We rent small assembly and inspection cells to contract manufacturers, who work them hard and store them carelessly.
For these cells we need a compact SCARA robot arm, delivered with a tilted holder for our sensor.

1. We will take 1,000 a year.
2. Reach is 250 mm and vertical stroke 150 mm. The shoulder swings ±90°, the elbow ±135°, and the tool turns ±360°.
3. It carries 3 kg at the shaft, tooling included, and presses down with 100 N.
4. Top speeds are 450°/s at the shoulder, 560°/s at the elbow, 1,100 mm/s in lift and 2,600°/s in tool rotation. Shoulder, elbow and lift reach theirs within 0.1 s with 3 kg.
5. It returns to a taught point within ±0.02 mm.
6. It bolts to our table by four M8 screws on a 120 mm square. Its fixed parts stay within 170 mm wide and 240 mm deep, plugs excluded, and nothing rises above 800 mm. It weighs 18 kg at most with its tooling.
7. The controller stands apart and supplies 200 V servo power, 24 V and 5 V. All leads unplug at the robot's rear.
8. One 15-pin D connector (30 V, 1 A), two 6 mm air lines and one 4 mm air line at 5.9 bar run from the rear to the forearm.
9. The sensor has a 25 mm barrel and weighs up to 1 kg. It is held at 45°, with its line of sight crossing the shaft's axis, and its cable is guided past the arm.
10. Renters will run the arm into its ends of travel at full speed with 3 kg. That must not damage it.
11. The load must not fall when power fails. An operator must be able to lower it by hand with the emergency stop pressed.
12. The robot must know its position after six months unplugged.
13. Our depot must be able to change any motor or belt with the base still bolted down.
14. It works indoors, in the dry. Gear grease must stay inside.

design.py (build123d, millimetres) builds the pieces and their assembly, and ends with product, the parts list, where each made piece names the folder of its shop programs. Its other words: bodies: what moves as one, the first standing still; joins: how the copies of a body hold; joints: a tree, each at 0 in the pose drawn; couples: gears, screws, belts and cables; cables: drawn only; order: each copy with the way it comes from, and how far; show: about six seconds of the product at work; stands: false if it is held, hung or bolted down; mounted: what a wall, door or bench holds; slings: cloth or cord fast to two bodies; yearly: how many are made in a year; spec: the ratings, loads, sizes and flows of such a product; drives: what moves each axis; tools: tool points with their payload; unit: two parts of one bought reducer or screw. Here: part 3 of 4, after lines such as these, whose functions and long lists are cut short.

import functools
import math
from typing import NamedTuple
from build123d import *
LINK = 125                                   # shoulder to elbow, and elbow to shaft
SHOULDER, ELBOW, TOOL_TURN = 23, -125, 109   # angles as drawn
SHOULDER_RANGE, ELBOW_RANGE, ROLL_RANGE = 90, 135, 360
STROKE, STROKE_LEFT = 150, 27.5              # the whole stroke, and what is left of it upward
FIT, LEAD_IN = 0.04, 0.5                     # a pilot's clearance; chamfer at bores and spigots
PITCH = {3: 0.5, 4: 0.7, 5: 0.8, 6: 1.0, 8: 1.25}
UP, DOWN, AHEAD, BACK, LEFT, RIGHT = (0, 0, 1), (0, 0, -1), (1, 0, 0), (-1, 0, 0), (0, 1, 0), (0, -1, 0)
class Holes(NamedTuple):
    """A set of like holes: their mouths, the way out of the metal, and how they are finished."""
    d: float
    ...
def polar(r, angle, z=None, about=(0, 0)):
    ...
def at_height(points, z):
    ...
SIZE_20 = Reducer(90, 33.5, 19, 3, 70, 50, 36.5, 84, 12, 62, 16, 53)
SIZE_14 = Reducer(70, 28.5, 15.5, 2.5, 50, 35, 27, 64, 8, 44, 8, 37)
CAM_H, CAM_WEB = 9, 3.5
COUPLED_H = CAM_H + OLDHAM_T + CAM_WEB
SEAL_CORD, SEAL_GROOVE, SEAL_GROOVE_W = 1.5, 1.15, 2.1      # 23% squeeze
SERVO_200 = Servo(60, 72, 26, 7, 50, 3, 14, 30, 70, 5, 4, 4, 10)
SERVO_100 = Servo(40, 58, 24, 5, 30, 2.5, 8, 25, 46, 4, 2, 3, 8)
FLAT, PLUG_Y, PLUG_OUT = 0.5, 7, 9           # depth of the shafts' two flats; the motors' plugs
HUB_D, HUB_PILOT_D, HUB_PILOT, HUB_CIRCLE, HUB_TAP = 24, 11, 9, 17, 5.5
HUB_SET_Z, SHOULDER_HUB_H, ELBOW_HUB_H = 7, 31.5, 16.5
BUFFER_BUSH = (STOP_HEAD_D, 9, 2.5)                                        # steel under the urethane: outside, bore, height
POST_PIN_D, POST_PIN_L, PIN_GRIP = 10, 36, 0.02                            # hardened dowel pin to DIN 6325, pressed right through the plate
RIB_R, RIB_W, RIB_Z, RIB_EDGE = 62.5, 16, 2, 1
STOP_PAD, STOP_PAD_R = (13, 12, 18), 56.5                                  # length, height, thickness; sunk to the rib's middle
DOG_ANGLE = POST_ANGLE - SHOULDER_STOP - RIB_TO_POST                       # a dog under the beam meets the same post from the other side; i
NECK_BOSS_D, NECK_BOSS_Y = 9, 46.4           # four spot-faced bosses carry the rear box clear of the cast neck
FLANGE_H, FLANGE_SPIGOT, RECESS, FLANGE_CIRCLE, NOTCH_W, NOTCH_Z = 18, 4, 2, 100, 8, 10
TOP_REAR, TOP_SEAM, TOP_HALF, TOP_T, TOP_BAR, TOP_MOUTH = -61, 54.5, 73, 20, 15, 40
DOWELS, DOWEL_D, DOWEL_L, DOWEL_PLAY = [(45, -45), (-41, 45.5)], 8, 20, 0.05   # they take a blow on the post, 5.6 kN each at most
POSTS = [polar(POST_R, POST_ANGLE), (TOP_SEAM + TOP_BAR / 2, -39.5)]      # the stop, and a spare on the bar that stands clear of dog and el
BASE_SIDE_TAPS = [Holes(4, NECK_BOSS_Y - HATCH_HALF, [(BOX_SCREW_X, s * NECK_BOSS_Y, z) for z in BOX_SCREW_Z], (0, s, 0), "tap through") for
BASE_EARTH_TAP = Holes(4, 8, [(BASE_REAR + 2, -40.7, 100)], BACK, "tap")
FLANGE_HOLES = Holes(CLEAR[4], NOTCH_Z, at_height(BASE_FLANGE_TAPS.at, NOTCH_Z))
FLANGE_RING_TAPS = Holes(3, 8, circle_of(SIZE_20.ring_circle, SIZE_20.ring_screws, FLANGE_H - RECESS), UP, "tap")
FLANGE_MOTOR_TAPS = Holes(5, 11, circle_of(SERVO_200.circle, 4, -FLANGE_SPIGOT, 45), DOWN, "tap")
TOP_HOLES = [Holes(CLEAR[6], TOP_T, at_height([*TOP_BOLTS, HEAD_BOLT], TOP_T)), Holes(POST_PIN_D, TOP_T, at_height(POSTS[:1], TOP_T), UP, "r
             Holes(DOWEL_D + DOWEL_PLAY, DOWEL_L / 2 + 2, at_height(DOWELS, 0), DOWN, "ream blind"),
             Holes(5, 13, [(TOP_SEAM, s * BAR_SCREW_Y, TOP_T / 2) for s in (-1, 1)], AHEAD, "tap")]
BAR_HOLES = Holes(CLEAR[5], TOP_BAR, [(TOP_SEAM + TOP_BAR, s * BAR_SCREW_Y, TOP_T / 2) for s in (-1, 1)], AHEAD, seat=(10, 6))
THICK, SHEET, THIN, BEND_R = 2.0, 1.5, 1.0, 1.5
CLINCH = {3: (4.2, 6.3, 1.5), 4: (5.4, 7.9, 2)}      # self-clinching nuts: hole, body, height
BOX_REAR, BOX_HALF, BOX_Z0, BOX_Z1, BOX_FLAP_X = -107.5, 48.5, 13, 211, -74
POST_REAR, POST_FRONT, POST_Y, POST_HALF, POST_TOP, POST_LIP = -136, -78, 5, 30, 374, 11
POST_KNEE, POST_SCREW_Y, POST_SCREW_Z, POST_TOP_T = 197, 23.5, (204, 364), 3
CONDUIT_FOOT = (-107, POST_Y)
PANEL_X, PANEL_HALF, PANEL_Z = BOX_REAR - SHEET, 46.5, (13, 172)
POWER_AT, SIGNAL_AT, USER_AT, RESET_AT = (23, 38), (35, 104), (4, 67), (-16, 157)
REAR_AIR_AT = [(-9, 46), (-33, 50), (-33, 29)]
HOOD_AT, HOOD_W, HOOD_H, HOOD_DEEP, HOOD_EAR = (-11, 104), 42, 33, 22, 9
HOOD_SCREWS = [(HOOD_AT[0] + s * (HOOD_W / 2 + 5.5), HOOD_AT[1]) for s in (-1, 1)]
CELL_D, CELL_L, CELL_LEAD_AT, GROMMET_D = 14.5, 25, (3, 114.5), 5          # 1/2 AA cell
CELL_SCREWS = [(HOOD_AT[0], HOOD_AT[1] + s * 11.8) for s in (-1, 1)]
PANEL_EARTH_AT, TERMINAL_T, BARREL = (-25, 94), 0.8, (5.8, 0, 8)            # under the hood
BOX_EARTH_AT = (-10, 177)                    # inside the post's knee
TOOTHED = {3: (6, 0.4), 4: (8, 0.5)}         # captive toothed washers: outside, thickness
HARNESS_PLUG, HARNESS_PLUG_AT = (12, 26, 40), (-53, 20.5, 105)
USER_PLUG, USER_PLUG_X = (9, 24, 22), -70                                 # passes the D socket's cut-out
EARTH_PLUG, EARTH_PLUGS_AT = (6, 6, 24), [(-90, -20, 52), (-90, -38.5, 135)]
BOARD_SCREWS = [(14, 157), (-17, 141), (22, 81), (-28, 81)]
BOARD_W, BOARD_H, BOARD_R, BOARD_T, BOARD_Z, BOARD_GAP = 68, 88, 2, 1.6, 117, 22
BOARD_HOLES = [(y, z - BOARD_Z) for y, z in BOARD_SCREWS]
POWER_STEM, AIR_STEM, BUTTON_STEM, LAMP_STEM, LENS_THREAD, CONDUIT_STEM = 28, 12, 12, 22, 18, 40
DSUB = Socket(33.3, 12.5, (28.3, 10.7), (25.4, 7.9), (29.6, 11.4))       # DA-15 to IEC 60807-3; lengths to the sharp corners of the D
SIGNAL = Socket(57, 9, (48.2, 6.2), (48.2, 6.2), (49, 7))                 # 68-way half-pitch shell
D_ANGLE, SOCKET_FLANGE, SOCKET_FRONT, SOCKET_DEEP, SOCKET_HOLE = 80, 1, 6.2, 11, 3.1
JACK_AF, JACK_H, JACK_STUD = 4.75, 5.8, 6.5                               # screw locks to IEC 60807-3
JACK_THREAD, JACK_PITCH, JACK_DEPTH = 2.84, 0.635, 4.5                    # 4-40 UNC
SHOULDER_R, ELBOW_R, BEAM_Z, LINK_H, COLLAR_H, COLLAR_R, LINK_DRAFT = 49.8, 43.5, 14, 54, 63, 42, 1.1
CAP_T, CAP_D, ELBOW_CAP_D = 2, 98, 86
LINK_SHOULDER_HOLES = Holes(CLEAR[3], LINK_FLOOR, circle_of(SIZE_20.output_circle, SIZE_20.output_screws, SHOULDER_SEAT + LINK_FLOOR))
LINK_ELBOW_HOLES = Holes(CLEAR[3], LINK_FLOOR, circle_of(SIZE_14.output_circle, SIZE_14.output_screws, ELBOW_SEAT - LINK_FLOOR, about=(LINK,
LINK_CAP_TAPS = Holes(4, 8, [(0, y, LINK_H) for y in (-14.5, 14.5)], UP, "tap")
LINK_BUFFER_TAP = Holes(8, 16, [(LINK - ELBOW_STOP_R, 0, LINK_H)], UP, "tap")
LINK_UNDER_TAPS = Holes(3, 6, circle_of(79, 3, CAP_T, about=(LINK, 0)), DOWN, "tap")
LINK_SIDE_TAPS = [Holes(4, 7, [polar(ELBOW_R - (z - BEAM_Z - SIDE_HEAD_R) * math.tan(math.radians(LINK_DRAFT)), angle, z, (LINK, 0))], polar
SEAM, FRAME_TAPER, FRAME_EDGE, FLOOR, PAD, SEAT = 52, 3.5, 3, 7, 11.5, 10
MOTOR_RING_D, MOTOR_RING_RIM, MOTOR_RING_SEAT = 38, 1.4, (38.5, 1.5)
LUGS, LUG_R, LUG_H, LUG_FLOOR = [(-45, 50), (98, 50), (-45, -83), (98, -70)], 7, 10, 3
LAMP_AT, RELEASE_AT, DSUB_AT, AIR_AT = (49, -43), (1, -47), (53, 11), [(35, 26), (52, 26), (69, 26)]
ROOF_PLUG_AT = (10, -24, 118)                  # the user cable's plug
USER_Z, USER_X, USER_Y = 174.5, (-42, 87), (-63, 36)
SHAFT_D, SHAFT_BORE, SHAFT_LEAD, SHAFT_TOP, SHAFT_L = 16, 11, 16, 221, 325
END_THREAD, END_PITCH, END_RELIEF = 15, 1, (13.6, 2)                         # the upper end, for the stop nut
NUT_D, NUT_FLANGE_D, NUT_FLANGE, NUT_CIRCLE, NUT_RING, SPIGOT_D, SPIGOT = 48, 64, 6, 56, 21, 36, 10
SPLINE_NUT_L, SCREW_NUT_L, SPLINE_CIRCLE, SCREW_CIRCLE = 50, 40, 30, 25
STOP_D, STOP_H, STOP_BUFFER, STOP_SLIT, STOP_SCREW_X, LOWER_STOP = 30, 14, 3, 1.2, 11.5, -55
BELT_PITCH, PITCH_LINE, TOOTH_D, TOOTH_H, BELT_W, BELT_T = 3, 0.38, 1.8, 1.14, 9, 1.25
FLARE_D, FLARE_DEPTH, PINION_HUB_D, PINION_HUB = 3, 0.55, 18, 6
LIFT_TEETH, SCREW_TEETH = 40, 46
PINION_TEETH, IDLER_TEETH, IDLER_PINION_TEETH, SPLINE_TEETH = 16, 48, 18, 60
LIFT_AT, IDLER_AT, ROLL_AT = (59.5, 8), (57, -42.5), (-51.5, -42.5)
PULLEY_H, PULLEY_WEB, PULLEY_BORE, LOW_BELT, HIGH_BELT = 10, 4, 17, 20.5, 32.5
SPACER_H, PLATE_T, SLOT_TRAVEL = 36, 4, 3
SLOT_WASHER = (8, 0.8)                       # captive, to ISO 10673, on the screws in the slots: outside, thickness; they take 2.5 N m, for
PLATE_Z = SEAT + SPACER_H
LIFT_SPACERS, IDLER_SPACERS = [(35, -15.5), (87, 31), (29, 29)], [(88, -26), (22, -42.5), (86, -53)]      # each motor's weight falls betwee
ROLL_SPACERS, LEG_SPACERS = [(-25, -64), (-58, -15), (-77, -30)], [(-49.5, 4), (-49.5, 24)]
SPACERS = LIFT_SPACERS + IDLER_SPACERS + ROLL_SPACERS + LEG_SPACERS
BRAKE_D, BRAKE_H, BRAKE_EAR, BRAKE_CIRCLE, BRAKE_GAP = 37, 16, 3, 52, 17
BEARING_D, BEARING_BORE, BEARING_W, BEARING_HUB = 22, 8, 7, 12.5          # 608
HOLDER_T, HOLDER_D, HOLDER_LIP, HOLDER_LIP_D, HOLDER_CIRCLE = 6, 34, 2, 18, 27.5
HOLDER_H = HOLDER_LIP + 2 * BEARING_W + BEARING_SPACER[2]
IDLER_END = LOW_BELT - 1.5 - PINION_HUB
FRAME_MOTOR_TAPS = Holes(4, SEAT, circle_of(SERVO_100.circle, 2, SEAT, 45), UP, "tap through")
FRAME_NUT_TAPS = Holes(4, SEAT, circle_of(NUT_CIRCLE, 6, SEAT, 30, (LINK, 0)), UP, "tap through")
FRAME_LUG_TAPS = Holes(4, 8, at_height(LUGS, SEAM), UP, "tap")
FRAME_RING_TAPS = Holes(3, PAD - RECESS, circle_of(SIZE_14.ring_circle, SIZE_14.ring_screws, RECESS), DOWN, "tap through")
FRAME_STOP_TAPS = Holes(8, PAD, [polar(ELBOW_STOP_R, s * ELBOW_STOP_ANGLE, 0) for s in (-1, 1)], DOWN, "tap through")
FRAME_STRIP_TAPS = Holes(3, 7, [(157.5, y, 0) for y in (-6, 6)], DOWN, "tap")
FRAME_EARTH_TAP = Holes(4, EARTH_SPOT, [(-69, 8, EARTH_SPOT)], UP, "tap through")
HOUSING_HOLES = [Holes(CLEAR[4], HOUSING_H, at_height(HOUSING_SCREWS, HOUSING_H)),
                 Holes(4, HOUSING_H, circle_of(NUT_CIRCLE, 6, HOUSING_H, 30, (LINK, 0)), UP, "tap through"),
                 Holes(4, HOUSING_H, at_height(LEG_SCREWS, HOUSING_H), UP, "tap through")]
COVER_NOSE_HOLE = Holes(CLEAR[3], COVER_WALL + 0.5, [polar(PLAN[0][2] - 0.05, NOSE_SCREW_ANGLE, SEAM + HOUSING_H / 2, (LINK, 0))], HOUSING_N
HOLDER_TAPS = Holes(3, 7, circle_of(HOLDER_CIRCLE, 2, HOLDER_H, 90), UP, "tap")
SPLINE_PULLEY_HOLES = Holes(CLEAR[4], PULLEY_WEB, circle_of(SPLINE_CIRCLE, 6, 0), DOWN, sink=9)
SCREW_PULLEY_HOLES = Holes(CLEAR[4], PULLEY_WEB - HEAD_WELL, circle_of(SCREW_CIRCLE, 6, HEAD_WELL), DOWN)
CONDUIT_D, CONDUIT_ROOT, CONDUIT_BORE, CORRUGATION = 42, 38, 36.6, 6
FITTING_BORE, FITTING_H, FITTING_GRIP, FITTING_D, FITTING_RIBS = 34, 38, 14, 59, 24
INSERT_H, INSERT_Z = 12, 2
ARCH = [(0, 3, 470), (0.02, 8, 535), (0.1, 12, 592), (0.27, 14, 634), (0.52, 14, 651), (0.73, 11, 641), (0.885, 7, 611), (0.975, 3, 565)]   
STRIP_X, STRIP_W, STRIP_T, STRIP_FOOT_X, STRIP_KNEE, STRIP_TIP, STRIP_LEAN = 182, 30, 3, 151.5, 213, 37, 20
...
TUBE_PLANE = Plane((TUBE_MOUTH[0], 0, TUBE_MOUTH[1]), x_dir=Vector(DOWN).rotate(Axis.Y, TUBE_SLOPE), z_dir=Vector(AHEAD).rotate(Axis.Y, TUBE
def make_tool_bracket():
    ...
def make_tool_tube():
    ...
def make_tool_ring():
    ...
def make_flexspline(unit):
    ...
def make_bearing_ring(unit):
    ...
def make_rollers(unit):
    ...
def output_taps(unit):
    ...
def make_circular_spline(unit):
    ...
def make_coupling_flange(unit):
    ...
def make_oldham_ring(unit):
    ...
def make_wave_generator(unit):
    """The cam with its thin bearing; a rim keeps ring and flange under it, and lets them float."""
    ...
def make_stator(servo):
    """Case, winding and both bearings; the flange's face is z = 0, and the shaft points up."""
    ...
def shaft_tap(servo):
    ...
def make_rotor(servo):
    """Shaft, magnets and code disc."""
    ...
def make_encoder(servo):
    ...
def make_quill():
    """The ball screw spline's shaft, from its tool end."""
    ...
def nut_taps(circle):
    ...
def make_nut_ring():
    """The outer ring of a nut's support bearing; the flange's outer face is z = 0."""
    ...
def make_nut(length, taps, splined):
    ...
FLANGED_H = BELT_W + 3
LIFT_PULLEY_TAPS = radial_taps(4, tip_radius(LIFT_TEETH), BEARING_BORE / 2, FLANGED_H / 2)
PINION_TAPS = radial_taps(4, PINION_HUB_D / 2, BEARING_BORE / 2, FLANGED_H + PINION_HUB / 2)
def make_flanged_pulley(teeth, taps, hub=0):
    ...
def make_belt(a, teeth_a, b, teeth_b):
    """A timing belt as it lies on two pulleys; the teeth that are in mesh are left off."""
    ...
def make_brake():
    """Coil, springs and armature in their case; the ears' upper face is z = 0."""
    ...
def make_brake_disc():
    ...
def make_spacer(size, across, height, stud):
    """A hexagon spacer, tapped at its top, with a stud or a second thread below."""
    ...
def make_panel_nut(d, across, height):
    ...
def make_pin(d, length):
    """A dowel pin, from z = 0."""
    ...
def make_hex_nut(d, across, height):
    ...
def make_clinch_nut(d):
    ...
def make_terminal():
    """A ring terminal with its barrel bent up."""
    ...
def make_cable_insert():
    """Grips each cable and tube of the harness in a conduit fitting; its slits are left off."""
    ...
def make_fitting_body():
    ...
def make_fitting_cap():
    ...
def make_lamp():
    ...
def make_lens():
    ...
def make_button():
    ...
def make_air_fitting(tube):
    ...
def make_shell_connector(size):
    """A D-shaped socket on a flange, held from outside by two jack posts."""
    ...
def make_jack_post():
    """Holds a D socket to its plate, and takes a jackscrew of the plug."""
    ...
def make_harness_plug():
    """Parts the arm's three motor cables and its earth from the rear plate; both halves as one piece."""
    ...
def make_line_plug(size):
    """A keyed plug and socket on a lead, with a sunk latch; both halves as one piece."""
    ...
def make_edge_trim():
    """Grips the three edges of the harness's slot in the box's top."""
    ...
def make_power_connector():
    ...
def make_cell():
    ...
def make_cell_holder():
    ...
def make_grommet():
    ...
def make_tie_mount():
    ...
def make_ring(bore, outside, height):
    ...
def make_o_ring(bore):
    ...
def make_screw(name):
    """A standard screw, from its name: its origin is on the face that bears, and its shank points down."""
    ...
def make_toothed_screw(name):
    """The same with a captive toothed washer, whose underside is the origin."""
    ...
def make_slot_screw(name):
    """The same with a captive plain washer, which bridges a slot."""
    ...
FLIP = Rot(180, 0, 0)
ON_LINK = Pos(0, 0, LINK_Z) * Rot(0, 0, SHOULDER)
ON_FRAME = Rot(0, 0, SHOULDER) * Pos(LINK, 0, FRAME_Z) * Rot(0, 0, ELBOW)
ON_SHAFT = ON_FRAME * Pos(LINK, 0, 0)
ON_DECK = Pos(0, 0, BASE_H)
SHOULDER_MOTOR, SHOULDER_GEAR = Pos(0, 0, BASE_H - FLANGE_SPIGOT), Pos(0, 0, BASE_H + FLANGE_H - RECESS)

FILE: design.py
SHOULDER_HUB = SHOULDER_GEAR * Pos(0, 0, SIZE_20.length - COUPLED_H - SHOULDER_HUB_H)
ELBOW_MOTOR, ELBOW_GEAR = ON_FRAME * Pos(0, 0, SEAT) * FLIP, ON_FRAME * Pos(0, 0, RECESS) * FLIP
ELBOW_HUB = ELBOW_GEAR * Pos(0, 0, SIZE_14.length - COUPLED_H - ELBOW_HUB_H)
LIFT_PLATE, ROLL_PLATE, HOLDER = (ON_FRAME * Pos(*p, PLATE_Z) for p in (LIFT_AT, ROLL_AT, IDLER_AT))
LIFT_MOTOR, ROLL_MOTOR = LIFT_PLATE * Pos(0, 0, PLATE_T) * FLIP, ROLL_PLATE * Pos(0, 0, PLATE_T) * Rot(0, 0, 180) * FLIP
LIFT_PULLEY, ROLL_PINION = (m * Pos(0, 0, PLATE_Z + PLATE_T - HIGH_BELT - BELT_W - 1.5) for m in (LIFT_MOTOR, ROLL_MOTOR))
IDLER_SHAFT, IDLER_PULLEY = ON_FRAME * Pos(*IDLER_AT, IDLER_END), ON_FRAME * Pos(*IDLER_AT, HIGH_BELT - 0.5)
IDLER_PINION = IDLER_SHAFT * Pos(0, 0, PINION_HUB + FLANGED_H) * FLIP * Rot(0, 0, -90)
BRAKE = LIFT_PLATE * Pos(0, 0, -BRAKE_GAP)
SPLINE_NUT, SCREW_NUT = ON_SHAFT * Pos(0, 0, SEAT + NUT_FLANGE), ON_SHAFT * Pos(0, 0, SEAM - NUT_FLANGE) * FLIP
SPLINE_PULLEY, SCREW_PULLEY = (n * Pos(0, 0, SPIGOT + PULLEY_WEB) * FLIP for n in (SPLINE_NUT, SCREW_NUT))
HOUSING = ON_FRAME * Pos(0, 0, SEAM)
COLLARS = [ON_SHAFT * Pos(0, 0, SHAFT_TOP - STOP_H) * Rot(0, 0, -90), ON_SHAFT * Pos(0, 0, LOWER_STOP - STOP_H) * Rot(0, 0, 210)]
CLAMP = ON_SHAFT * Pos(0, 0, LOWER_STOP - STOP_H - CLAMP_H - DISC_T) * Rot(0, 0, TOOL_TURN - 90)
SPOOL = CLAMP * Pos(0, 0, -SPOOL_H) * Rot(0, 0, 90)
ADAPTER = SPOOL * Pos(0, 0, -DISC_T)
TUBE = ADAPTER * TUBE_PLANE.location
TUBE_RING = TUBE * Pos(0, 0, TUBE_L + JAW_T)
BOARD = Plane((BOX_REAR + BOARD_GAP, 0, BOARD_Z), x_dir=LEFT, z_dir=AHEAD).location
INSIDE, UNDER_ROOF = Pos(0, 0, -SHEET), Pos(0, 0, -THICK)


def on_panel(at, turn=0):
    return Plane((PANEL_X, *at), x_dir=RIGHT, z_dir=BACK).location * Rot(0, 0, turn)


def on_roof(at):
    return ON_FRAME * Pos(*at, USER_Z)


def on_flank(angle, side, across=0):
    """A pad's place on a drafted flank of the rib or of the dog."""
    lean, z = math.tan(math.radians(LINK_DRAFT)), (RIB_Z + BEAM_Z) / 2
    return ON_LINK * Rot(0, 0, angle) * Plane((STOP_PAD_R, side * (across - (BEAM_Z - z) * lean), z), x_dir=AHEAD, z_dir=(0, side, -lean)).location


FITTINGS = [Pos(*CONDUIT_FOOT, POST_TOP), on_roof((0, 0))]
BUTTONS = [on_panel(RESET_AT) * Pos(0, 0, THIN), on_roof(RELEASE_AT)]
SMALL_AIR, LARGE_AIR = [on_panel(REAR_AIR_AT[0]), on_roof(AIR_AT[0])], [*map(on_panel, REAR_AIR_AT[1:]), *map(on_roof, AIR_AT[1:])]
USER_SOCKETS = [on_panel(USER_AT), on_roof(DSUB_AT)]
TIE_MOUNTS = [ON_FRAME * Plane(STRIP_TAPS[0].at[k], x_dir=LEFT, z_dir=AHEAD).location for k in (0, 4)] + [ON_FRAME * Plane(STRIP_TAPS[1].at[0], x_dir=LEFT, z_dir=STRIP_TAPS[1].out).location]
POST_SLEEVES = [ON_DECK * Pos(*p, TOP_T) for p in POSTS]
BUFFER_SLEEVES = [ON_LINK * LINK_BUFFER_TAP.places()[0], *(ON_FRAME * p for p in FRAME_STOP_TAPS.places())]
STOP_PADS, RIB_PAD_AT = [on_flank(180, -1), on_flank(DOG_ANGLE, 1)], on_flank(180, 1, RIB_W / 2)
USER_PLUGS = [Plane((USER_PLUG_X, *USER_AT), x_dir=UP, z_dir=BACK).location, ON_FRAME * Plane(ROOF_PLUG_AT, x_dir=UP, z_dir=AHEAD).location]
EARTH_PLUGS = [Pos(p) for p in EARTH_PLUGS_AT]
TERMINALS = [Plane(BASE_EARTH_TAP.at[0], x_dir=DOWN, z_dir=BACK).location, Plane((BOX_REAR + CLINCH[4][2], *PANEL_EARTH_AT), x_dir=LEFT, z_dir=AHEAD).location,
             ON_FRAME * Plane(FRAME_EARTH_TAP.at[0], x_dir=RIGHT, z_dir=UP).location, Plane((BOX_REAR + THICK + CLINCH[4][2], *BOX_EARTH_AT), x_dir=RIGHT, z_dir=AHEAD).location]
KEEPERS = [HOLDER * p for p in HOLDER_TAPS.places()]


def over(frame, holes, above=0):
    """Screws' places over one set of holes, or several."""
    return [frame * p for each in ([holes] if isinstance(holes, Holes) else holes) for p in each.places(above)]


def spots(frame, points, z, out=UP):
    return over(frame, Holes(0, 0, at_height(points, z), out))


def on_flat(frame, taps, shaft_d, length):
    """Set screws, with their tips on a shaft's flats."""
    return over(frame, taps, shaft_d / 2 - FLAT + length - math.hypot(*taps[0].at[0][:2]))


def either_end(frame, spacing, z=SOCKET_FLANGE):
    return [frame * Pos(s * spacing / 2, 0, z) for s in (-1, 1)]


def behind(holes):
    """Nuts' places at the far mouths of holes."""
    return [p * FLIP for p in holes.places(-holes.depth)]


def seals(frame, unit):
    return [frame * Pos(0, 0, z) for z in (SEAL_GROOVE / 2, unit.length - SEAL_GROOVE / 2)]


JACK_POSTS = either_end(USER_SOCKETS[0], DSUB.screws) + either_end(on_panel(SIGNAL_AT, 90), SIGNAL.screws) + either_end(USER_SOCKETS[1], DSUB.screws)
TOOTHED_SCREWS = ("Base earth screw", "Plate earth screw", "Frame earth screw", "Box earth screw", "Post cover screw")
SLOT_SCREWS = ("Plate screw", "Holder screw")
SCREWS = {
    "Shoulder motor screw": ("ISO4762 M5x16", over(ON_DECK, FLANGE_MOTOR_TAPS, SERVO_200.flange)),
    "Shoulder hub screw": ("ISO4026 M4x5", on_flat(SHOULDER_HUB, SHOULDER_HUB_HOLES[1:], SERVO_200.shaft_d, 5)),
    "Shoulder shaft screw": ("ISO4762 M4x25", [SHOULDER_HUB * Pos(0, 0, SHOULDER_HUB_H + HUB_PILOT)]),
    "Flange screw": ("ISO4762 M4x18", over(ON_DECK, FLANGE_HOLES)),
    "Shoulder ring screw": ("ISO4762 M3x25", over(ON_DECK, FLANGE_RING_TAPS, SIZE_20.ring)),
    "Shoulder cam screw": ("ISO4762 M3x8", over(SHOULDER_HUB, SHOULDER_HUB_HOLES[0], CAM_WEB)),
    "Top plate bolt": ("ISO4017 M6x30", over(ON_DECK, TOP_HOLES[0])),
    "Top bar screw": ("ISO4762 M5x20", over(ON_DECK, BAR_HOLES, -BAR_HOLES.seat[1])),
    "Base earth screw": ("ISO4762 M4x8", [TERMINALS[0] * Pos(0, 0, TERMINAL_T)]),
    "Plate earth screw": ("ISO4762 M4x6", [TERMINALS[1] * Pos(0, 0, TERMINAL_T)]),
    "Box earth screw": ("ISO4762 M4x6", [TERMINALS[3] * Pos(0, 0, TERMINAL_T)]),
    "Box screw": ("ISO7045 M4x10", over(Pos(), BASE_SIDE_TAPS, BOX_HALF - NECK_BOSS_Y)),
    "Post cover screw": ("ISO7045 M3x6", over(Pos(), POST_NUT_HOLES, SHEET)),
    "Connector plate screw": ("ISO7045 M3x6", over(Pos(), BOX_NUT_HOLES, SHEET)),
    "Hood screw": ("ISO7045 M3x5", [on_panel(p) * Pos(0, 0, THIN) for p in HOOD_SCREWS]),
    "Cell holder screw": ("ISO7045 M3x5", [on_panel(p) * Pos(0, 0, 1.5) for p in CELL_SCREWS]),
    "Board spacer screw": ("ISO7045 M3x6", [on_panel(p) for p in BOARD_SCREWS]),
    "Board screw": ("ISO7045 M3x6", spots(BOARD, BOARD_HOLES, BOARD_T)),
    "Shoulder output screw": ("ISO4762 M3x16", over(ON_LINK, LINK_SHOULDER_HOLES)),
    "Shoulder cap screw": ("ISO7045 M4x8", over(ON_LINK, LINK_CAP_TAPS, CAP_T)),
    "Buffer screw": ("ISO4762 M8x16", over(ON_LINK, LINK_BUFFER_TAP, BUFFER_BUSH[2])),
    "Link side screw": ("ISO7380 M4x6", over(ON_LINK, LINK_SIDE_TAPS[0])),
    "Barrel screw": ("ISO4762 M4x6", over(ON_LINK, LINK_SIDE_TAPS[1])),
    "Elbow output screw": ("ISO4762 M3x16", over(ON_LINK, LINK_ELBOW_HOLES)),
    "Elbow cap screw": ("ISO7380 M3x6", over(ON_LINK, LINK_UNDER_TAPS, CAP_T)),
    "Elbow motor screw": ("ISO4762 M4x12", over(ON_FRAME, FRAME_MOTOR_TAPS, SERVO_100.flange)),
    "Elbow hub screw": ("ISO4026 M4x8", on_flat(ELBOW_HUB, ELBOW_HUB_HOLES[1:], SERVO_100.shaft_d, 8)),
    "Elbow shaft screw": ("ISO4762 M3x12", [ELBOW_HUB * Pos(0, 0, ELBOW_HUB_H + HUB_PILOT)]),
    "Elbow ring screw": ("ISO4762 M3x22", over(ON_FRAME, FRAME_RING_TAPS, SIZE_14.ring)),
    "Elbow cam screw": ("ISO4762 M3x8", over(ELBOW_HUB, ELBOW_HUB_HOLES[0], CAM_WEB)),
    "Elbow stop screw": ("ISO4762 M8x14", over(ON_FRAME, FRAME_STOP_TAPS, BUFFER_BUSH[2])),
    "Frame earth screw": ("ISO4762 M4x8", [TERMINALS[2] * Pos(0, 0, TERMINAL_T)]),
    "Spline flange screw": ("ISO7380 M4x14", over(ON_FRAME, FRAME_NUT_TAPS, NUT_FLANGE)),
    "Spline pulley screw": ("ISO10642 M4x10", over(SPLINE_PULLEY, SPLINE_PULLEY_HOLES)),
    "Screw flange screw": ("ISO7380 M4x14", spots(HOUSING, HOUSING_HOLES[1].at, -NUT_FLANGE, DOWN)),
    "Screw pulley screw": ("ISO7380 M4x8", over(SCREW_PULLEY, SCREW_PULLEY_HOLES)),
    "Housing screw": ("ISO4762 M4x16", over(HOUSING, HOUSING_HOLES[0])),
    "Lift motor screw": ("ISO4762 M4x10", over(LIFT_PLATE, MOTOR_PLATE_TAPS, SERVO_100.flange)),
    "Lift pulley screw": ("ISO4026 M4x8", on_flat(LIFT_PULLEY, LIFT_PULLEY_TAPS, SERVO_100.shaft_d, 8)),
    "Brake screw": ("ISO4762 M3x8", spots(BRAKE, BRAKE_TAPS.at, -BRAKE_EAR, DOWN)),
    "Roll motor screw": ("ISO4762 M4x10", over(ROLL_PLATE, MOTOR_PLATE_TAPS, SERVO_100.flange)),
    "Roll pinion screw": ("ISO4026 M4x5", on_flat(ROLL_PINION, PINION_TAPS, SERVO_100.shaft_d, 5)),
    "Idler pinion screw": ("ISO4026 M4x5", on_flat(IDLER_PINION, PINION_TAPS, BEARING_BORE, 5)),
    "Idler pulley screw": ("ISO4026 M4x8", on_flat(IDLER_PULLEY, IDLER_PULLEY_TAPS, BEARING_BORE, 8)),
    "Keeper screw": ("ISO4762 M3x6", [p * Pos(0, 0, 0.5) for p in KEEPERS]),
    "Plate screw": ("ISO4762 M4x12", spots(ON_FRAME, LIFT_SPACERS + ROLL_SPACERS, PLATE_Z + PLATE_T)),
    "Holder screw": ("ISO4762 M4x14", spots(ON_FRAME, IDLER_SPACERS, PLATE_Z + HOLDER_T)),
    "Leg screw": ("ISO4762 M4x8", over(ON_FRAME, LEG_HOLES)),
    "Cover screw": ("ISO4762 M4x10", over(ON_FRAME, FRAME_LUG_TAPS, LUG_FLOOR)),
    "Nose screw": ("ISO7045 M3x8", over(ON_FRAME, COVER_NOSE_HOLE)),
    "Strip screw": ("ISO7380 M3x8", over(ON_FRAME, FRAME_STRIP_TAPS, STRIP_T)),
    "Tie mount screw": ("ISO7045 M3x6", [p * Pos(0, 0, 2.5) for p in TIE_MOUNTS]),
    "Collar screw": ("ISO4762 M3x12", [p for c in COLLARS for p in over(c, STOP_HOLES[0], -STOP_HOLES[0].seat[1])]),
    "Clamp screw": ("ISO4762 M4x16", over(CLAMP, CLAMP_SCREW_HOLES[0], -CLAMP_SCREW_HOLES[0].seat[1])),
    "Clamp flange screw": ("ISO4762 M4x12", over(CLAMP, CLAMP_HOLES)),
    "Spool screw": ("ISO4762 M3x12", over(ADAPTER, ADAPTER_HOLES[0], DISC_T)),
    "Adapter screw": ("ISO10642 M4x14", over(ADAPTER, ADAPTER_HOLES[1])),
    "Tube screw": ("ISO7045 M3x10", over(TUBE, TUBE_TAPS)),
    "Ring screw": ("ISO4762 M4x8", over(TUBE_RING, RING_TAPS, 8 - (RING_D - TUBE_SPIGOT_D + FIT) / 2)),
}


def screws(name):
    standard, places = SCREWS[name]
    make = make_toothed_screw if name in TOOTHED_SCREWS else make_slot_screw if name in SLOT_SCREWS else make_screw
    return several(make(standard), places)


def several(shape, places):
    return [p * shape for p in places]


# ================================================================ conduit
SPAN = Vector(*polar(LINK, SHOULDER, 0)) - Vector(*CONDUIT_FOOT, 0)
BOW = SPAN.normalized().cross(Vector(UP))


@functools.cache
def conduit_path():
    start, end = [(f * Pos(0, 0, FITTING_GRIP + 0.3)).position for f in FITTINGS]
    rise = Vector(0, 0, FITTING_H - FITTING_GRIP)
    arch = [Vector(*CONDUIT_FOOT, z) + SPAN * share + BOW * bow for share, bow, z in ARCH]
    return Wire([Edge.make_line(start, start + rise), Edge.make_spline([start + rise, *arch, end + rise], [Vector(UP), Vector(DOWN)]), Edge.make_line(end + rise, end)])


def conduit_section(share):
    path = conduit_path()
    way = path % share
    return Plane(path @ share, x_dir=(BOW - way * BOW.dot(way)).normalized(), z_dir=way)


def make_conduit():
    """The wall is 0.6 mm and corrugated inside too; drawn with a smooth bore"""
    count = round(conduit_path().length / CORRUGATION)
    profile = [(0.2, CONDUIT_D), (0.35, CONDUIT_ROOT), (0.65, CONDUIT_ROOT), (0.8, CONDUIT_D)]
    outside = [(0, CONDUIT_D), *[((k + u) / count, d) for k in range(count) for u, d in profile], (1, CONDUIT_D)]
    inside = [(k / 50, CONDUIT_BORE) for k in range(51)]
    rings = [[Wire.make_circle(d / 2, conduit_section(share)) for share, d in wall] for wall in (outside, inside)]
    walls = [Face.make_surface_from_curves(a.edge(), b.edge()) for wall in rings for a, b in zip(wall, wall[1:])]
    with BuildPart() as conduit:
        add(Solid(Shell([*walls, *(Face(rings[0][k], [rings[1][k]]) for k in (0, -1))])).fix())
    return conduit.part


INSERTS = [conduit_section(share).offset(way * (FITTING_GRIP + 0.3 - INSERT_Z)).location for share, way in ((0, -1), (1, 1))]

if __name__ == "__main__":
    servo_100 = [ELBOW_MOTOR, LIFT_MOTOR, ROLL_MOTOR]
    bearings = [HOLDER * Pos(0, 0, z) for z in (HOLDER_LIP, HOLDER_H - BEARING_W)]
    assembly = Compound(children=[
        Pos() * make_base(),  # Base-1
        ON_DECK * make_shoulder_flange(),  # Shoulder flange-1
        ON_DECK * make_top_plate(),  # Top plate-1
        ON_DECK * make_top_bar(),  # Top bar-1
        *several(make_pin(DOWEL_D, DOWEL_L), spots(ON_DECK, DOWELS, -DOWEL_L / 2)),  # Top plate dowel
        *several(make_pin(POST_PIN_D + PIN_GRIP, POST_PIN_L), spots(ON_DECK, POSTS, 0)),  # Post pin
        POST_SLEEVES[0] * make_post_sleeve(),  # Post sleeve-1
        POST_SLEEVES[1] * make_bar_sleeve(),  # Bar sleeve-1
        SHOULDER_MOTOR * make_stator(SERVO_200),  # Shoulder stator-1
        SHOULDER_MOTOR * make_rotor(SERVO_200),  # Shoulder rotor-1
        SHOULDER_MOTOR * make_encoder(SERVO_200),  # Shoulder encoder-1
        SHOULDER_HUB * make_shoulder_hub(),  # Shoulder hub-1
        SHOULDER_GEAR * make_flexspline(SIZE_20),  # Shoulder flexspline-1
        SHOULDER_GEAR * make_bearing_ring(SIZE_20),  # Shoulder bearing ring-1
        SHOULDER_GEAR * make_rollers(SIZE_20),  # Shoulder rollers-1
        SHOULDER_GEAR * Rot(0, 0, SHOULDER) * make_circular_spline(SIZE_20),  # Shoulder circular spline-1
        SHOULDER_GEAR * make_wave_generator(SIZE_20),  # Shoulder wave generator-1
        SHOULDER_GEAR * make_oldham_ring(SIZE_20),  # Shoulder Oldham ring-1
        SHOULDER_GEAR * make_coupling_flange(SIZE_20),  # Shoulder coupling flange-1
        *several(make_o_ring(SIZE_20.seal_d), [*seals(SHOULDER_GEAR, SIZE_20), SHOULDER_MOTOR * Pos(0, 0, SEAL_GROOVE / 2)]),  # Shoulder O-ring
        Pos() * make_rear_box(),  # Rear box-1
        Pos() * make_cable_post(),  # Cable post-1
        FITTINGS[0] * Pos(0, 0, -POST_TOP_T) * make_post_top(),  # Post top-1
        FITTINGS[0] * Pos(0, 0, -POST_TOP_T) * make_panel_nut(CONDUIT_STEM, 46, 6),  # Post nut-1
        Pos(0, POST_Y, BOX_Z1) * make_edge_trim(),  # Edge trim-1
        Pos(HARNESS_PLUG_AT) * make_harness_plug(),  # Harness plug-1
        *several(make_line_plug(USER_PLUG), USER_PLUGS),  # User plug
        *several(make_line_plug(EARTH_PLUG), EARTH_PLUGS),  # Earth plug
        *several(make_clinch_nut(3), [p for holes in (BOX_NUT_HOLES, POST_NUT_HOLES, PANEL_NUT_HOLES[0]) for p in behind(holes)]),  # Clinch nut
        *several(make_clinch_nut(4), behind(PANEL_NUT_HOLES[1]) + behind(BOX_EARTH_HOLE)),  # Earth nut
        *several(make_terminal(), TERMINALS),  # Earth terminal
        Pos() * make_post_cover(),  # Post cover-1
        Pos() * make_connector_plate(),  # Connector plate-1
        on_panel(HOOD_AT) * make_battery_hood(),  # Battery hood-1
        on_panel(HOOD_AT) * make_cell_holder(),  # Cell holder-1
        on_panel(HOOD_AT) * make_cell(),  # Backup cell-1
        on_panel(CELL_LEAD_AT) * make_grommet(),  # Grommet-1
        on_panel(RESET_AT) * make_escutcheon(),  # Escutcheon-1
        on_panel(POWER_AT) * make_power_connector(),  # Power connector-1
        on_panel(POWER_AT) * INSIDE * make_panel_nut(POWER_STEM, 32, 4),  # Power connector nut-1
        on_panel(SIGNAL_AT, 90) * make_shell_connector(SIGNAL),  # Signal connector-1
        *several(make_shell_connector(DSUB), USER_SOCKETS),  # User connector
        *several(make_jack_post(), JACK_POSTS),  # Jack post
        *several(make_hex_nut(3, 5.5, 2.4), [p * Pos(0, 0, -SOCKET_FLANGE) * INSIDE * FLIP * Rot(0, 0, 30) for p in JACK_POSTS[:4]]),  # Socket nut
        *several(make_button(), BUTTONS),  # Push button
        *several(make_air_fitting(4), SMALL_AIR),  # Air fitting 4
        *several(make_air_fitting(6), LARGE_AIR),  # Air fitting 6
        *several(make_panel_nut(AIR_STEM, 14, 3), [on_panel(p) * INSIDE for p in [*REAR_AIR_AT, RESET_AT]]),  # Rear panel nut
        *several(make_panel_nut(AIR_STEM, 14, 3), [on_roof(p) * UNDER_ROOF for p in [*AIR_AT, RELEASE_AT]]),  # Roof panel nut
        *several(make_spacer(3, 5.5, BOARD_GAP, 0), spots(BOARD, BOARD_HOLES, -BOARD_GAP)),  # Board spacer
        BOARD * make_relay_board(),  # Relay board-1

        ON_LINK * make_first_link(),  # First link-1
        ON_LINK * Pos(0, 0, LINK_H) * make_shoulder_cap(),  # Shoulder cap-1
        ON_LINK * Pos(LINK, 0, 0) * make_elbow_cap(),  # Elbow cap-1
        *several(make_stop_pad(), STOP_PADS),  # Stop pad
        RIB_PAD_AT * make_rib_pad(),  # Rib pad-1
        *several(make_buffer_bush(), BUFFER_SLEEVES),  # Buffer bush
        *several(make_buffer_sleeve(), BUFFER_SLEEVES),  # Buffer sleeve
        ON_FRAME * make_forearm_frame(),  # Forearm frame-1
        *several(make_stator(SERVO_100), servo_100),  # Servo stator
        *several(make_rotor(SERVO_100), servo_100),  # Servo rotor
        *several(make_encoder(SERVO_100), servo_100),  # Servo encoder
        ON_FRAME * Pos(0, 0, SEAT - MOTOR_RING_SEAT[1]) * make_elbow_motor_ring(),  # Elbow motor ring-1
        ELBOW_HUB * make_elbow_hub(),  # Elbow hub-1
        ELBOW_GEAR * make_flexspline(SIZE_14),  # Elbow flexspline-1
        ELBOW_GEAR * make_bearing_ring(SIZE_14),  # Elbow bearing ring-1
        ELBOW_GEAR * make_rollers(SIZE_14),  # Elbow rollers-1
        ELBOW_GEAR * Rot(0, 0, ELBOW) * make_circular_spline(SIZE_14),  # Elbow circular spline-1
        ELBOW_GEAR * make_wave_generator(SIZE_14),  # Elbow wave generator-1
        ELBOW_GEAR * make_oldham_ring(SIZE_14),  # Elbow Oldham ring-1
        ELBOW_GEAR * make_coupling_flange(SIZE_14),  # Elbow coupling flange-1
        *several(make_o_ring(SIZE_14.seal_d), seals(ELBOW_GEAR, SIZE_14)),  # Elbow O-ring
        *several(make_spacer(4, 7, SPACER_H, 7), spots(ON_FRAME, SPACERS, SEAT)),  # Spacer
        SPLINE_NUT * make_nut_ring(),  # Spline nut ring-1
        SPLINE_NUT * make_nut(SPLINE_NUT_L, nut_taps(SPLINE_CIRCLE), True),  # Spline nut-1
        SPLINE_PULLEY * make_spline_pulley(),  # Spline pulley-1
        SCREW_NUT * make_nut_ring(),  # Screw nut ring-1
        SCREW_NUT * make_nut(SCREW_NUT_L, nut_taps(SCREW_CIRCLE), False),  # Screw nut-1
        SCREW_PULLEY * make_screw_pulley(),  # Screw pulley-1
        HOUSING * make_nut_housing(),  # Nut housing-1
        ON_SHAFT * Pos(0, 0, SHAFT_TOP - SHAFT_L) * make_quill(),  # Shaft-1
        ON_SHAFT * Pos(0, 0, SEAM - NUT_FLANGE - SPIGOT + SCREW_NUT_L) * make_nut_buffer(),  # Nut buffer-1
        COLLARS[0] * make_stop_nut(),  # Stop nut-1
        COLLARS[1] * make_stop_collar(),  # Stop collar-1
        COLLARS[1] * Pos(0, 0, STOP_H) * make_stop_buffer(),  # Stop buffer-1
        LIFT_PLATE * make_lift_plate(),  # Lift plate-1
        LIFT_PULLEY * make_flanged_pulley(LIFT_TEETH, LIFT_PULLEY_TAPS),  # Lift pulley-1
        *several(make_spacer(3, 5.5, BRAKE_GAP, PLATE_T), spots(LIFT_PLATE, BRAKE_TAPS.at, 0, DOWN)),  # Brake spacer
        BRAKE * make_brake(),  # Brake-1
        BRAKE * make_brake_disc(),  # Brake disc-1
        ROLL_PLATE * make_roll_plate(),  # Roll plate-1
        ROLL_PINION * make_flanged_pulley(PINION_TEETH, PINION_TAPS, PINION_HUB),  # Pinion-1
        IDLER_PINION * make_flanged_pulley(IDLER_PINION_TEETH, PINION_TAPS, PINION_HUB),  # Idler pinion-1
        HOLDER * make_idler_holder(),  # Idler holder-1
        *several(make_ring(BEARING_HUB + 0.1, BEARING_D, BEARING_W), bearings),  # Idler bearing outer
        *several(make_ring(BEARING_BORE, BEARING_HUB, BEARING_W), bearings),  # Idler bearing inner
        *several(make_ring(3.2, 7, 0.5), KEEPERS),  # Keeper washer
        bearings[0] * Pos(0, 0, BEARING_W) * make_bearing_spacer(),  # Bearing spacer-1
        bearings[0] * Pos(0, 0, BEARING_W) * make_inner_spacer(),  # Inner spacer-1
        IDLER_SHAFT * make_idler_shaft(),  # Idler shaft-1
        IDLER_PULLEY * make_idler_pulley(),  # Idler pulley-1
        ON_FRAME * Pos(0, 0, HIGH_BELT) * make_belt(LIFT_AT, LIFT_TEETH, (LINK, 0), SCREW_TEETH),  # Lift belt-1
        ON_FRAME * Pos(0, 0, HIGH_BELT) * make_belt(ROLL_AT, PINION_TEETH, IDLER_AT, IDLER_TEETH),  # First roll belt-1
        ON_FRAME * Pos(0, 0, LOW_BELT) * make_belt(IDLER_AT, IDLER_PINION_TEETH, (LINK, 0), SPLINE_TEETH),  # Second roll belt-1
        ON_FRAME * make_user_plate(),  # User plate-1
        on_roof(LAMP_AT) * make_lamp(),  # Lamp-1
        on_roof(LAMP_AT) * make_lens(),  # Lamp lens-1
        on_roof(LAMP_AT) * UNDER_ROOF * make_panel_nut(LAMP_STEM, 27, 4),  # Lamp nut-1
        ON_FRAME * make_cover(),  # Cover-1
        *several(make_fitting_body(), FITTINGS),  # Conduit fitting
        *several(make_fitting_cap(), FITTINGS),  # Conduit cap
        FITTINGS[1] * UNDER_ROOF * make_panel_nut(CONDUIT_STEM, 46, 6),  # Conduit nut-1
        *several(make_cable_insert(), INSERTS),  # Cable insert
        Pos() * make_conduit(),  # Conduit-1
        ON_FRAME * make_strip(),  # Strip-1
        *several(make_tie_mount(), TIE_MOUNTS),  # Tie mount
        CLAMP * make_tool_clamp(),  # Tool clamp-1
        SPOOL * make_tool_spool(),  # Tool spool-1
        ADAPTER * make_tool_adapter(),  # Tool adapter-1
        ADAPTER * make_tool_bracket(),  # Tool bracket-1
        TUBE * make_tool_tube(),  # Tool tube-1
        TUBE_RING * make_tool_ring(),  # Tool ring-1
        *screws("Shoulder motor screw"),  # Shoulder motor screw
        *screws("Shoulder hub screw"),  # Shoulder hub screw
        *screws("Shoulder shaft screw"),  # Shoulder shaft screw
        *screws("Flange screw"),  # Flange screw
        *screws("Shoulder ring screw"),  # Shoulder ring screw
        *screws("Shoulder cam screw"),  # Shoulder cam screw
        *screws("Top plate bolt"),  # Top plate bolt
        *screws("Top bar screw"),  # Top bar screw
        *screws("Base earth screw"),  # Base earth screw
        *screws("Plate earth screw"),  # Plate earth screw
        *screws("Box earth screw"),  # Box earth screw
        *screws("Box screw"),  # Box screw
        *screws("Post cover screw"),  # Post cover screw
        *screws("Connector plate screw"),  # Connector plate screw
        *screws("Hood screw"),  # Hood screw
        *screws("Cell holder screw"),  # Cell holder screw
        *screws("Board spacer screw"),  # Board spacer screw
        *screws("Board screw"),  # Board screw
        *screws("Shoulder output screw"),  # Shoulder output screw
        *screws("Shoulder cap screw"),  # Shoulder cap screw
        *screws("Buffer screw"),  # Buffer screw
        *screws("Link side screw"),  # Link side screw
        *screws("Barrel screw"),  # Barrel screw
        *screws("Elbow output screw"),  # Elbow output screw
        *screws("Elbow cap screw"),  # Elbow cap screw
        *screws("Elbow motor screw"),  # Elbow motor screw
        *screws("Elbow hub screw"),  # Elbow hub screw
        *screws("Elbow shaft screw"),  # Elbow shaft screw
        *screws("Elbow ring screw"),  # Elbow ring screw
        *screws("Elbow cam screw"),  # Elbow cam screw
        *screws("Elbow stop screw"),  # Elbow stop screw
        *screws("Frame earth screw"),  # Frame earth screw
        *screws("Spline flange screw"),  # Spline flange screw
        *screws("Spline pulley screw"),  # Spline pulley screw
        *screws("Screw flange screw"),  # Screw flange screw
        *screws("Screw pulley screw"),  # Screw pulley screw
        *screws("Housing screw"),  # Housing screw
        *screws("Lift motor screw"),  # Lift motor screw
        *screws("Lift pulley screw"),  # Lift pulley screw
        *screws("Brake screw"),  # Brake screw
        *screws("Roll motor screw"),  # Roll motor screw
        *screws("Roll pinion screw"),  # Roll pinion screw
        *screws("Idler pinion screw"),  # Idler pinion screw
        *screws("Idler pulley screw"),  # Idler pulley screw
        *screws("Keeper screw"),  # Keeper screw
        *screws("Plate screw"),  # Plate screw
        *screws("Holder screw"),  # Holder screw
        *screws("Leg screw"),  # Leg screw
        *screws("Cover screw"),  # Cover screw
        *screws("Nose screw"),  # Nose screw
        *screws("Strip screw"),  # Strip screw
        *screws("Tie mount screw"),  # Tie mount screw
        *screws("Collar screw"),  # Collar screw
        *screws("Clamp screw"),  # Clamp screw
        *screws("Clamp flange screw"),  # Clamp flange screw
        *screws("Spool screw"),  # Spool screw
        *screws("Adapter screw"),  # Adapter screw
        *screws("Tube screw"),  # Tube screw
        *screws("Ring screw"),  # Ring screw
    ])


# ================================================================ product
def copies(*names):
    """All copies of the named screws; any other name stands for its first copy, or for the copy that it numbers."""
    return [c for n in names for c in ([f"{n}-{k + 1}" for k in range(len(SCREWS[n][1]))] if n in SCREWS else [n if n[-1].isdigit() and "-" in n[-3:] else n + "-1"])]


def numbered(name, *numbers):
    return [f"{name}-{k}" for k in numbers]


def spot(frame, *point):
    return [round(v, 2) for v in (frame * Pos(*point)).position]


def heading(frame, way):
    return [round(v, 4) for v in ((frame * Pos(*way)).position - frame.position).normalized()]


def made(name, material, finish, **more):
    return {name: {"folder": name.lower().replace(" ", "_"), "material": material, "finish": finish, **more}}


def bought(name, what, material, finish, grams=None, threads=(), **more):
    return {name: {"bought": what, "material": material, "finish": finish, **({"grams": grams} if grams else {}), **({"threads": list(threads)} if threads else {}), **more}}


def thread(d, pitch, z0, z1, male=False):
    return {"male": male, "d": d, "pitch": pitch, "from": [0, 0, z0], "to": [0, 0, z1]}


def tapped(*sets):
    return [{"male": False, "d": h.d, "pitch": PITCH[h.d], "from": list(p), "to": list(Vector(p) - Vector(h.out) * h.depth)} for h in sets for p in h.at]


def reducer_pieces(joint, unit, what, grams):
    shares = {"flexspline": 0.14, "bearing ring": 0.33, "rollers": 0.03, "circular spline": 0.38, "wave generator": 0.089, "Oldham ring": 0.006, "coupling flange": 0.025}
    return {k: v for part, share in shares.items() for k, v in bought(f"{joint} {part}", what, "alloy steel 42CrMo4", "blackened steel" if part in ("flexspline", "bearing ring") else "steel",
                                                                      round(grams * share), tapped(output_taps(unit)) if part == "circular spline" else ()).items()}


def servo_pieces(name, size, what, grams):
    return {**bought(f"{name} stator", what, "aluminium A380", "black paint", round(grams * 0.66)), **bought(f"{name} rotor", what, "steel C45", "steel", round(grams * 0.24), tapped(shaft_tap(size))),
            **bought(f"{name} encoder", what, "PBT-GF30", "#8a1c1c plastic", round(grams * 0.1))}


def screw_piece(name, standard):
    finish = "blackened steel" if standard[:7] in ("ISO4762", "ISO4026") and name not in BRIGHT_SCREWS + TOOTHED_SCREWS else "zinc steel"
    if name not in TOOTHED_SCREWS + SLOT_SCREWS:
        return {name: {"bought": standard, "finish": finish}}
    d, length = map(int, standard.split()[1][1:].split("x"))
    washer, (_, thick) = ("toothed", TOOTHED[d]) if name in TOOTHED_SCREWS else ("plain", SLOT_WASHER)
    what = f"{'socket' if standard[:7] == 'ISO4762' else 'pan head'} screw M{d} x {length} with captive {washer} washer"
    return bought(name, what, "bolt steel 23MnB4", finish, threads=[thread(d, PITCH[d], 0, thick - length, True)])


CAST, ALLOY, STEEL, PAINT, BLACK, URETHANE = "aluminium A356", "aluminium 6061-T6", "steel DC01", "#d9d8e2 paint", "#17171b plastic", "#a8922a plastic"
BALL_SCREW, BALL_SPLINE = "ball screw spline shaft 16 x 16 with rotary screw nut", "rotary ball spline nut 16 with support bearing"
BRIGHT_SCREWS = ("Clamp screw", "Clamp flange screw", "Spool screw", "Collar screw", "Barrel screw")
CONDUIT_FITTING, LAMP, BRAKE_NAME = "swivel conduit fitting M40 with clip ring", "panel lamp 24 V 0.5 W, amber LED", "spring-applied brake 24 V 6 W, 0.6 N m"
PIECES = {
    **made("Base", CAST, PAINT), **made("First link", CAST, PAINT), **made("Forearm frame", CAST, PAINT), **made("Cover", "ABS", "#ebe2bd plastic"),
    **made("Shoulder flange", ALLOY, "aluminium"), **made("Top plate", "mild steel S235", "nickel"), **made("Top bar", "mild steel S235", "nickel"),
    **made("Shoulder hub", "steel C45", "blackened steel"), **made("Elbow hub", "steel C45", "blackened steel"), **made("Idler shaft", "steel C45", "blackened steel"),
    **made("Buffer bush", "structural steel S355", "zinc steel"),
    **{k: v for n in ("Post sleeve", "Bar sleeve", "Buffer sleeve", "Stop buffer", "Nut buffer", "Stop pad", "Rib pad") for k, v in made(n, "TPU", URETHANE).items()},
    **bought("Post pin", f"hardened dowel pin DIN 6325, {POST_PIN_D} x {POST_PIN_L}", "bearing steel 100Cr6", "steel"), "Top plate dowel": {"bought": f"ISO2338 {DOWEL_D}x{DOWEL_L}"},
    **{k: v for n in ("Rear box", "Cable post", "Post top", "Post cover", "Connector plate", "Battery hood", "Shoulder cap", "Elbow cap") for k, v in made(n, STEEL, PAINT).items()},
    **made("Escutcheon", STEEL, "#3c4240 paint"), **made("User plate", STEEL, "black paint"), **made("Strip", "stainless steel 304", "stainless steel"),
    **made("Lift plate", "mild steel S235", "zinc steel"), **made("Roll plate", "mild steel S235", "zinc steel"), **made("Relay board", "FR4", "green plastic"),
    **{k: v for n in ("Elbow motor ring", "Nut housing", "Idler holder", "Bearing spacer", "Inner spacer", "Idler pulley", "Spline pulley", "Screw pulley", "Stop nut", "Stop collar", "Tool clamp", "Tool spool", "Tool adapter", "Tool bracket", "Tool tube", "Tool ring")
       for k, v in made(n, ALLOY, "aluminium").items()},
    **servo_pieces("Shoulder", SERVO_200, "AC servo motor 200 V 200 W, 0.64 N m, with absolute encoder and shaft seal", 1100),
    **servo_pieces("Servo", SERVO_100, "AC servo motor 200 V 100 W, 0.32 N m, 6000 rpm, with absolute encoder and shaft seal", 500),
    **reducer_pieces("Shoulder", SIZE_20, "strain wave reducer size 20, 50:1, with crossed roller bearing and Oldham coupling", 810),
    **reducer_pieces("Elbow", SIZE_14, "strain wave reducer size 14, 50:1, with crossed roller bearing and Oldham coupling", 410),
    "Shoulder O-ring": {"bought": "ORING 53x1.5", "material": "rubber NBR"}, "Elbow O-ring": {"bought": "ORING 37x1.5", "material": "rubber NBR"},
    **bought("Shaft", BALL_SCREW, "bearing steel 100Cr6", "steel", 250, [thread(END_THREAD, END_PITCH, SHAFT_L, SHAFT_L - STOP_H + END_RELIEF[1], True)]),
    **bought("Screw nut ring", BALL_SCREW, "bearing steel 100Cr6", "steel", 170),
    **bought("Screw nut", BALL_SCREW, "bearing steel 100Cr6", "steel", 210, tapped(nut_taps(SCREW_CIRCLE))),
    **bought("Spline nut ring", BALL_SPLINE, "bearing steel 100Cr6", "steel", 150),
    **bought("Spline nut", BALL_SPLINE, "bearing steel 100Cr6", "steel", 180, tapped(nut_taps(SPLINE_CIRCLE))),
    **bought("Brake", BRAKE_NAME, "mild steel S235", "zinc steel", 130), **bought("Brake disc", BRAKE_NAME, "mild steel S235", "blackened steel", 15),
    **bought("Lift pulley", f"flanged timing pulley 3GT, {LIFT_TEETH} teeth, bore 8", ALLOY, "aluminium", threads=tapped(*LIFT_PULLEY_TAPS)),
    **{k: v for n, teeth in (("Pinion", PINION_TEETH), ("Idler pinion", IDLER_PINION_TEETH))
       for k, v in bought(n, f"flanged timing pulley 3GT with hub, {teeth} teeth, bore 8", "steel C45", "steel", threads=tapped(*PINION_TAPS)).items()},
    **{k: v for n, length in (("Lift belt", 261), ("First roll belt", 315), ("Second roll belt", 282)) for k, v in bought(n, f"timing belt {length}-3GT-9", "rubber CR", "black rubber").items()},
    "Idler bearing outer": {"bought": "BEARING 608"}, "Idler bearing inner": {"bought": "BEARING 608"}, "Keeper washer": {"bought": "ISO7089 M3"},
    # three aluminium spacers lead a motor's heat into the frame, at 1.8 K/W
    **bought("Spacer", "hexagon spacer M4 x 36, male and female", ALLOY, "aluminium", threads=[thread(4, 0.7, 0, -7, True), thread(4, 0.7, SPACER_H, SPACER_H - 9)]),
    **bought("Brake spacer", "hexagon spacer M3 x 17, male and female", "free-cutting steel 11SMnPb30", "zinc steel", threads=[thread(3, 0.5, 0, -PLATE_T, True), thread(3, 0.5, BRAKE_GAP, BRAKE_GAP - 9)]),
    **bought("Board spacer", "hexagon spacer M3 x 22, female", "brass C360", "brass", threads=[thread(3, 0.5, 0, 9), thread(3, 0.5, BOARD_GAP, BOARD_GAP - 9)]),
    **bought("Power connector", "circular connector, 19 pins, 250 V 13 A", "PA6-GF30", BLACK, 30, [thread(POWER_STEM, 1, 0, -16, True)]),
    **bought("Power connector nut", "panel nut M28x1", "PA6-GF30", BLACK, threads=[thread(POWER_STEM, 1, 0, -4)]),
    **bought("Signal connector", "half-pitch D connector, 68 pins", "zinc", "dark grey plastic", 18), **bought("User connector", "D-sub connector DA-15, 30 V 1 A", "zinc", "dark grey plastic", 12),
    **bought("Jack post", "D-sub screw lock, 4-40 UNC female, M3 stud", "brass C360", "nickel", threads=[thread(3, 0.5, 0, -JACK_STUD, True), thread(JACK_THREAD, JACK_PITCH, JACK_H, JACK_H - JACK_DEPTH)]),
    **bought("Harness plug", "latching in-line plug and socket on the cable, 14 pins, 250 V 9 A", "PA6", "white plastic", 14),
    **bought("User plug", "latching in-line plug and socket on the cable, 16 pins, 30 V 1 A", "PA6", "white plastic", 4),
    **bought("Earth plug", "latching in-line plug and socket on the wire, one pin, 20 A", "PA6", "white plastic", 2),
    **bought("Push button", "push button switch 24 V 1 A, momentary", "PC", "white plastic", 6, [thread(BUTTON_STEM, 1, 0, -15, True)]),
    **{k: v for d in (4, 6) for k, v in bought(f"Air fitting {d}", f"push-in bulkhead union for {d} mm tube", "PBT-GF30", BLACK, 12, [thread(AIR_STEM, 1, 0, -14, True)]).items()},
    **{k: v for n in ("Rear panel nut", "Roof panel nut") for k, v in bought(n, "panel nut M12x1", "brass C360", "nickel", threads=[thread(AIR_STEM, 1, 0, -3)]).items()},
    **bought("Lamp", LAMP, "PC", "chrome", 22, [thread(LAMP_STEM, 1, 0, -20, True), thread(LENS_THREAD, 1, 20, 25, True)]),
    **bought("Lamp lens", LAMP, "PC", "#e2560c plastic", 3, [thread(LENS_THREAD, 1, 20, 30)]),
    **bought("Lamp nut", "panel nut M22x1", "PA6", BLACK, threads=[thread(LAMP_STEM, 1, 0, -4)]),
    **bought("Backup cell", "lithium cell 1/2 AA, 3.6 V 1.2 Ah, not rechargeable", "stainless steel 304", "#6a3d9a plastic", 9), **bought("Cell holder", "clip holder for a 1/2 AA cell", "PA6", BLACK),
    **bought("Conduit fitting", CONDUIT_FITTING, "PA6", BLACK, threads=[thread(CONDUIT_STEM, 1.5, 0, -12, True)]), **bought("Conduit cap", CONDUIT_FITTING, "PA6", BLACK),
    **bought("Conduit nut", "lock nut M40x1.5", "PA6", BLACK, threads=[thread(CONDUIT_STEM, 1.5, 0, -6)]),
    **bought("Post nut", "weld nut M40x1.5, unplated", "mild steel S235", "steel", threads=[thread(CONDUIT_STEM, 1.5, 0, -6)]),
    **bought("Conduit", "corrugated conduit hose, 42 mm", "PA6", "#1b1c26 plastic", 110, flexible=True),
    "Clinch nut": {"bought": "CLINCH M3"}, "Earth nut": {"bought": "CLINCH M4"}, "Socket nut": {"bought": "ISO4032 M3"},
    **bought("Earth terminal", "ring terminal M4, for two wires of 1.5 mm2", "brass C360", "nickel"), **bought("Cable insert", "slit multi-hole grommet for an M40 fitting", "rubber NBR", "black rubber"),
    **bought("Grommet", "rubber grommet for a 5 mm hole", "rubber NBR", "black rubber"), **bought("Tie mount", "cable tie saddle", "PA6", BLACK),
    **bought("Edge trim", "clip-on edge trim for 2 mm sheet", "rubber EPDM", "black rubber"),
    **{k: v for name, (standard, _) in SCREWS.items() for k, v in screw_piece(name, standard).items()},
}

REDUCER_PARTS = ("flexspline", "bearing ring", "rollers", "circular spline", "wave generator", "Oldham ring", "coupling flange")
BODIES = {
    "base": copies("Base"),
    "shoulder rotor": copies("Shoulder rotor", "Shoulder hub", "Shoulder wave generator", "Shoulder Oldham ring", "Shoulder coupling flange", "Shoulder hub screw", "Shoulder shaft screw", "Shoulder cam screw"),
    "link": copies("First link", "Shoulder circular spline", "Elbow circular spline", "Shoulder O-ring-2", "Elbow O-ring-2", "Shoulder cap", "Elbow cap", "Buffer sleeve-1", "Buffer bush-1",
                   *numbered("Stop pad", 1, 2), "Rib pad", "Shoulder output screw", "Shoulder cap screw", "Buffer screw", "Link side screw", "Barrel screw", "Elbow output screw", "Elbow cap screw"),
    "forearm": copies("Forearm frame", "Elbow flexspline", "Elbow bearing ring", "Elbow rollers", "Elbow O-ring", "Spline nut ring", "Screw nut ring", "Nut housing", "Lift plate", "Roll plate", "Brake",
                      "Idler holder", "Bearing spacer", "Lift belt", "First roll belt", "Second roll belt", "User plate", "Lamp", "Lamp lens", "Lamp nut", "Cover", "Conduit fitting-2", "Conduit nut", "Strip",
                      "User connector-2", "Push button-2", "Air fitting 4-2", "Air fitting 6-3", "Air fitting 6-4", "Elbow motor screw", "Elbow ring screw", "Elbow stop screw", "User plug-2",
                      "Spline flange screw", "Screw flange screw", "Housing screw", "Lift motor screw", "Brake screw", "Roll motor screw", "Keeper screw", "Plate screw", "Holder screw", "Leg screw",
                      "Buffer sleeve-2", "Buffer sleeve-3", "Buffer bush-2", "Buffer bush-3", "Elbow motor ring", "Jack post-5", "Jack post-6",
                      "Cover screw", "Nose screw", "Strip screw", "Tie mount screw", "Frame earth screw", "Earth terminal-3", "Cable insert-2")
    + [c for n, count in (("Servo stator", 3), ("Servo encoder", 3), ("Spacer", len(SPACERS)), ("Brake spacer", 3), ("Idler bearing outer", 2), ("Keeper washer", 2), ("Roof panel nut", 4), ("Tie mount", 3))
       for c in numbered(n, *range(1, count + 1))],
    "elbow rotor": copies("Servo rotor-1", "Elbow hub", "Elbow wave generator", "Elbow Oldham ring", "Elbow coupling flange", "Elbow hub screw", "Elbow shaft screw", "Elbow cam screw"),
    "spline nut": copies("Spline nut", "Spline pulley", "Spline pulley screw"),
    "shaft": copies("Shaft", "Stop nut", "Stop collar", "Stop buffer", "Collar screw", "Tool clamp", "Tool spool", "Tool adapter", "Tool bracket", "Tool tube", "Tool ring",
                    "Clamp screw", "Clamp flange screw", "Spool screw", "Adapter screw", "Tube screw", "Ring screw"),
    "screw nut": copies("Screw nut", "Nut buffer", "Screw pulley", "Screw pulley screw"),
    "lift rotor": copies("Servo rotor-2", "Lift pulley", "Lift pulley screw", "Brake disc"),
    "idler": copies("Idler shaft", "Idler pulley", "Idler pinion", "Idler bearing inner-1", "Idler bearing inner-2", "Inner spacer", "Idler pinion screw", "Idler pulley screw"),
    "roll rotor": copies("Servo rotor-3", "Pinion-1", "Roll pinion screw"),
    "post swivel": copies("Conduit cap-1"),
    "roof swivel": copies("Conduit cap-2"),
}


def hinge(name, on, moves, frame, **more):
    return {"name": name, "type": "hinge", "on": on, "moves": moves, "at": spot(frame, 0, 0, 0), "axis": list(UP), **more}


# The ranges are each joint's own. No latch keeps the robot out of these corners of them, but the controller's keep-out zones, simplified:
#   elbow beyond +-124 degrees, where the shoulder brings the shaft to a corner of the top plate or its bar: the collar meets it, and from 128 the shaft
#   shoulder and elbow adding up to more than +-195 degrees: nose and strip meet the cable post
UNFOLDED = {"elbow": -ELBOW}
JOINTS = [
    hinge("shoulder", "base", "link", SHOULDER_GEAR * Pos(0, 0, 11), range=[-SHOULDER_RANGE - SHOULDER, SHOULDER_RANGE - SHOULDER]),
    hinge("elbow", "link", "forearm", ELBOW_GEAR * Pos(0, 0, 9), range=[-ELBOW_RANGE - ELBOW, ELBOW_RANGE - ELBOW]),
    hinge("roll", "forearm", "spline nut", SPLINE_NUT, range=[-ROLL_RANGE, ROLL_RANGE], after=UNFOLDED),
    {**hinge("lift", "spline nut", "shaft", SPLINE_NUT, range=[STROKE_LEFT - STROKE, STROKE_LEFT], after=UNFOLDED), "type": "slide"},
    hinge("shoulder rotor", "base", "shoulder rotor", SHOULDER_MOTOR), hinge("elbow rotor", "forearm", "elbow rotor", ELBOW_MOTOR),
    hinge("screw nut", "forearm", "screw nut", SCREW_NUT), hinge("lift rotor", "forearm", "lift rotor", LIFT_MOTOR),
    hinge("idler", "forearm", "idler", HOLDER), hinge("roll rotor", "forearm", "roll rotor", ROLL_MOTOR),
    hinge("post swivel", "base", "post swivel", FITTINGS[0]), hinge("roof swivel", "forearm", "roof swivel", FITTINGS[1]),
]


# ---------------------------------------------------------------- order of assembly
def put(names, way=UP, travel=40, frame=None):
    return {"put": copies(*([names] if isinstance(names, str) else names)), "from": heading(frame or Pos(), way), "travel": travel}
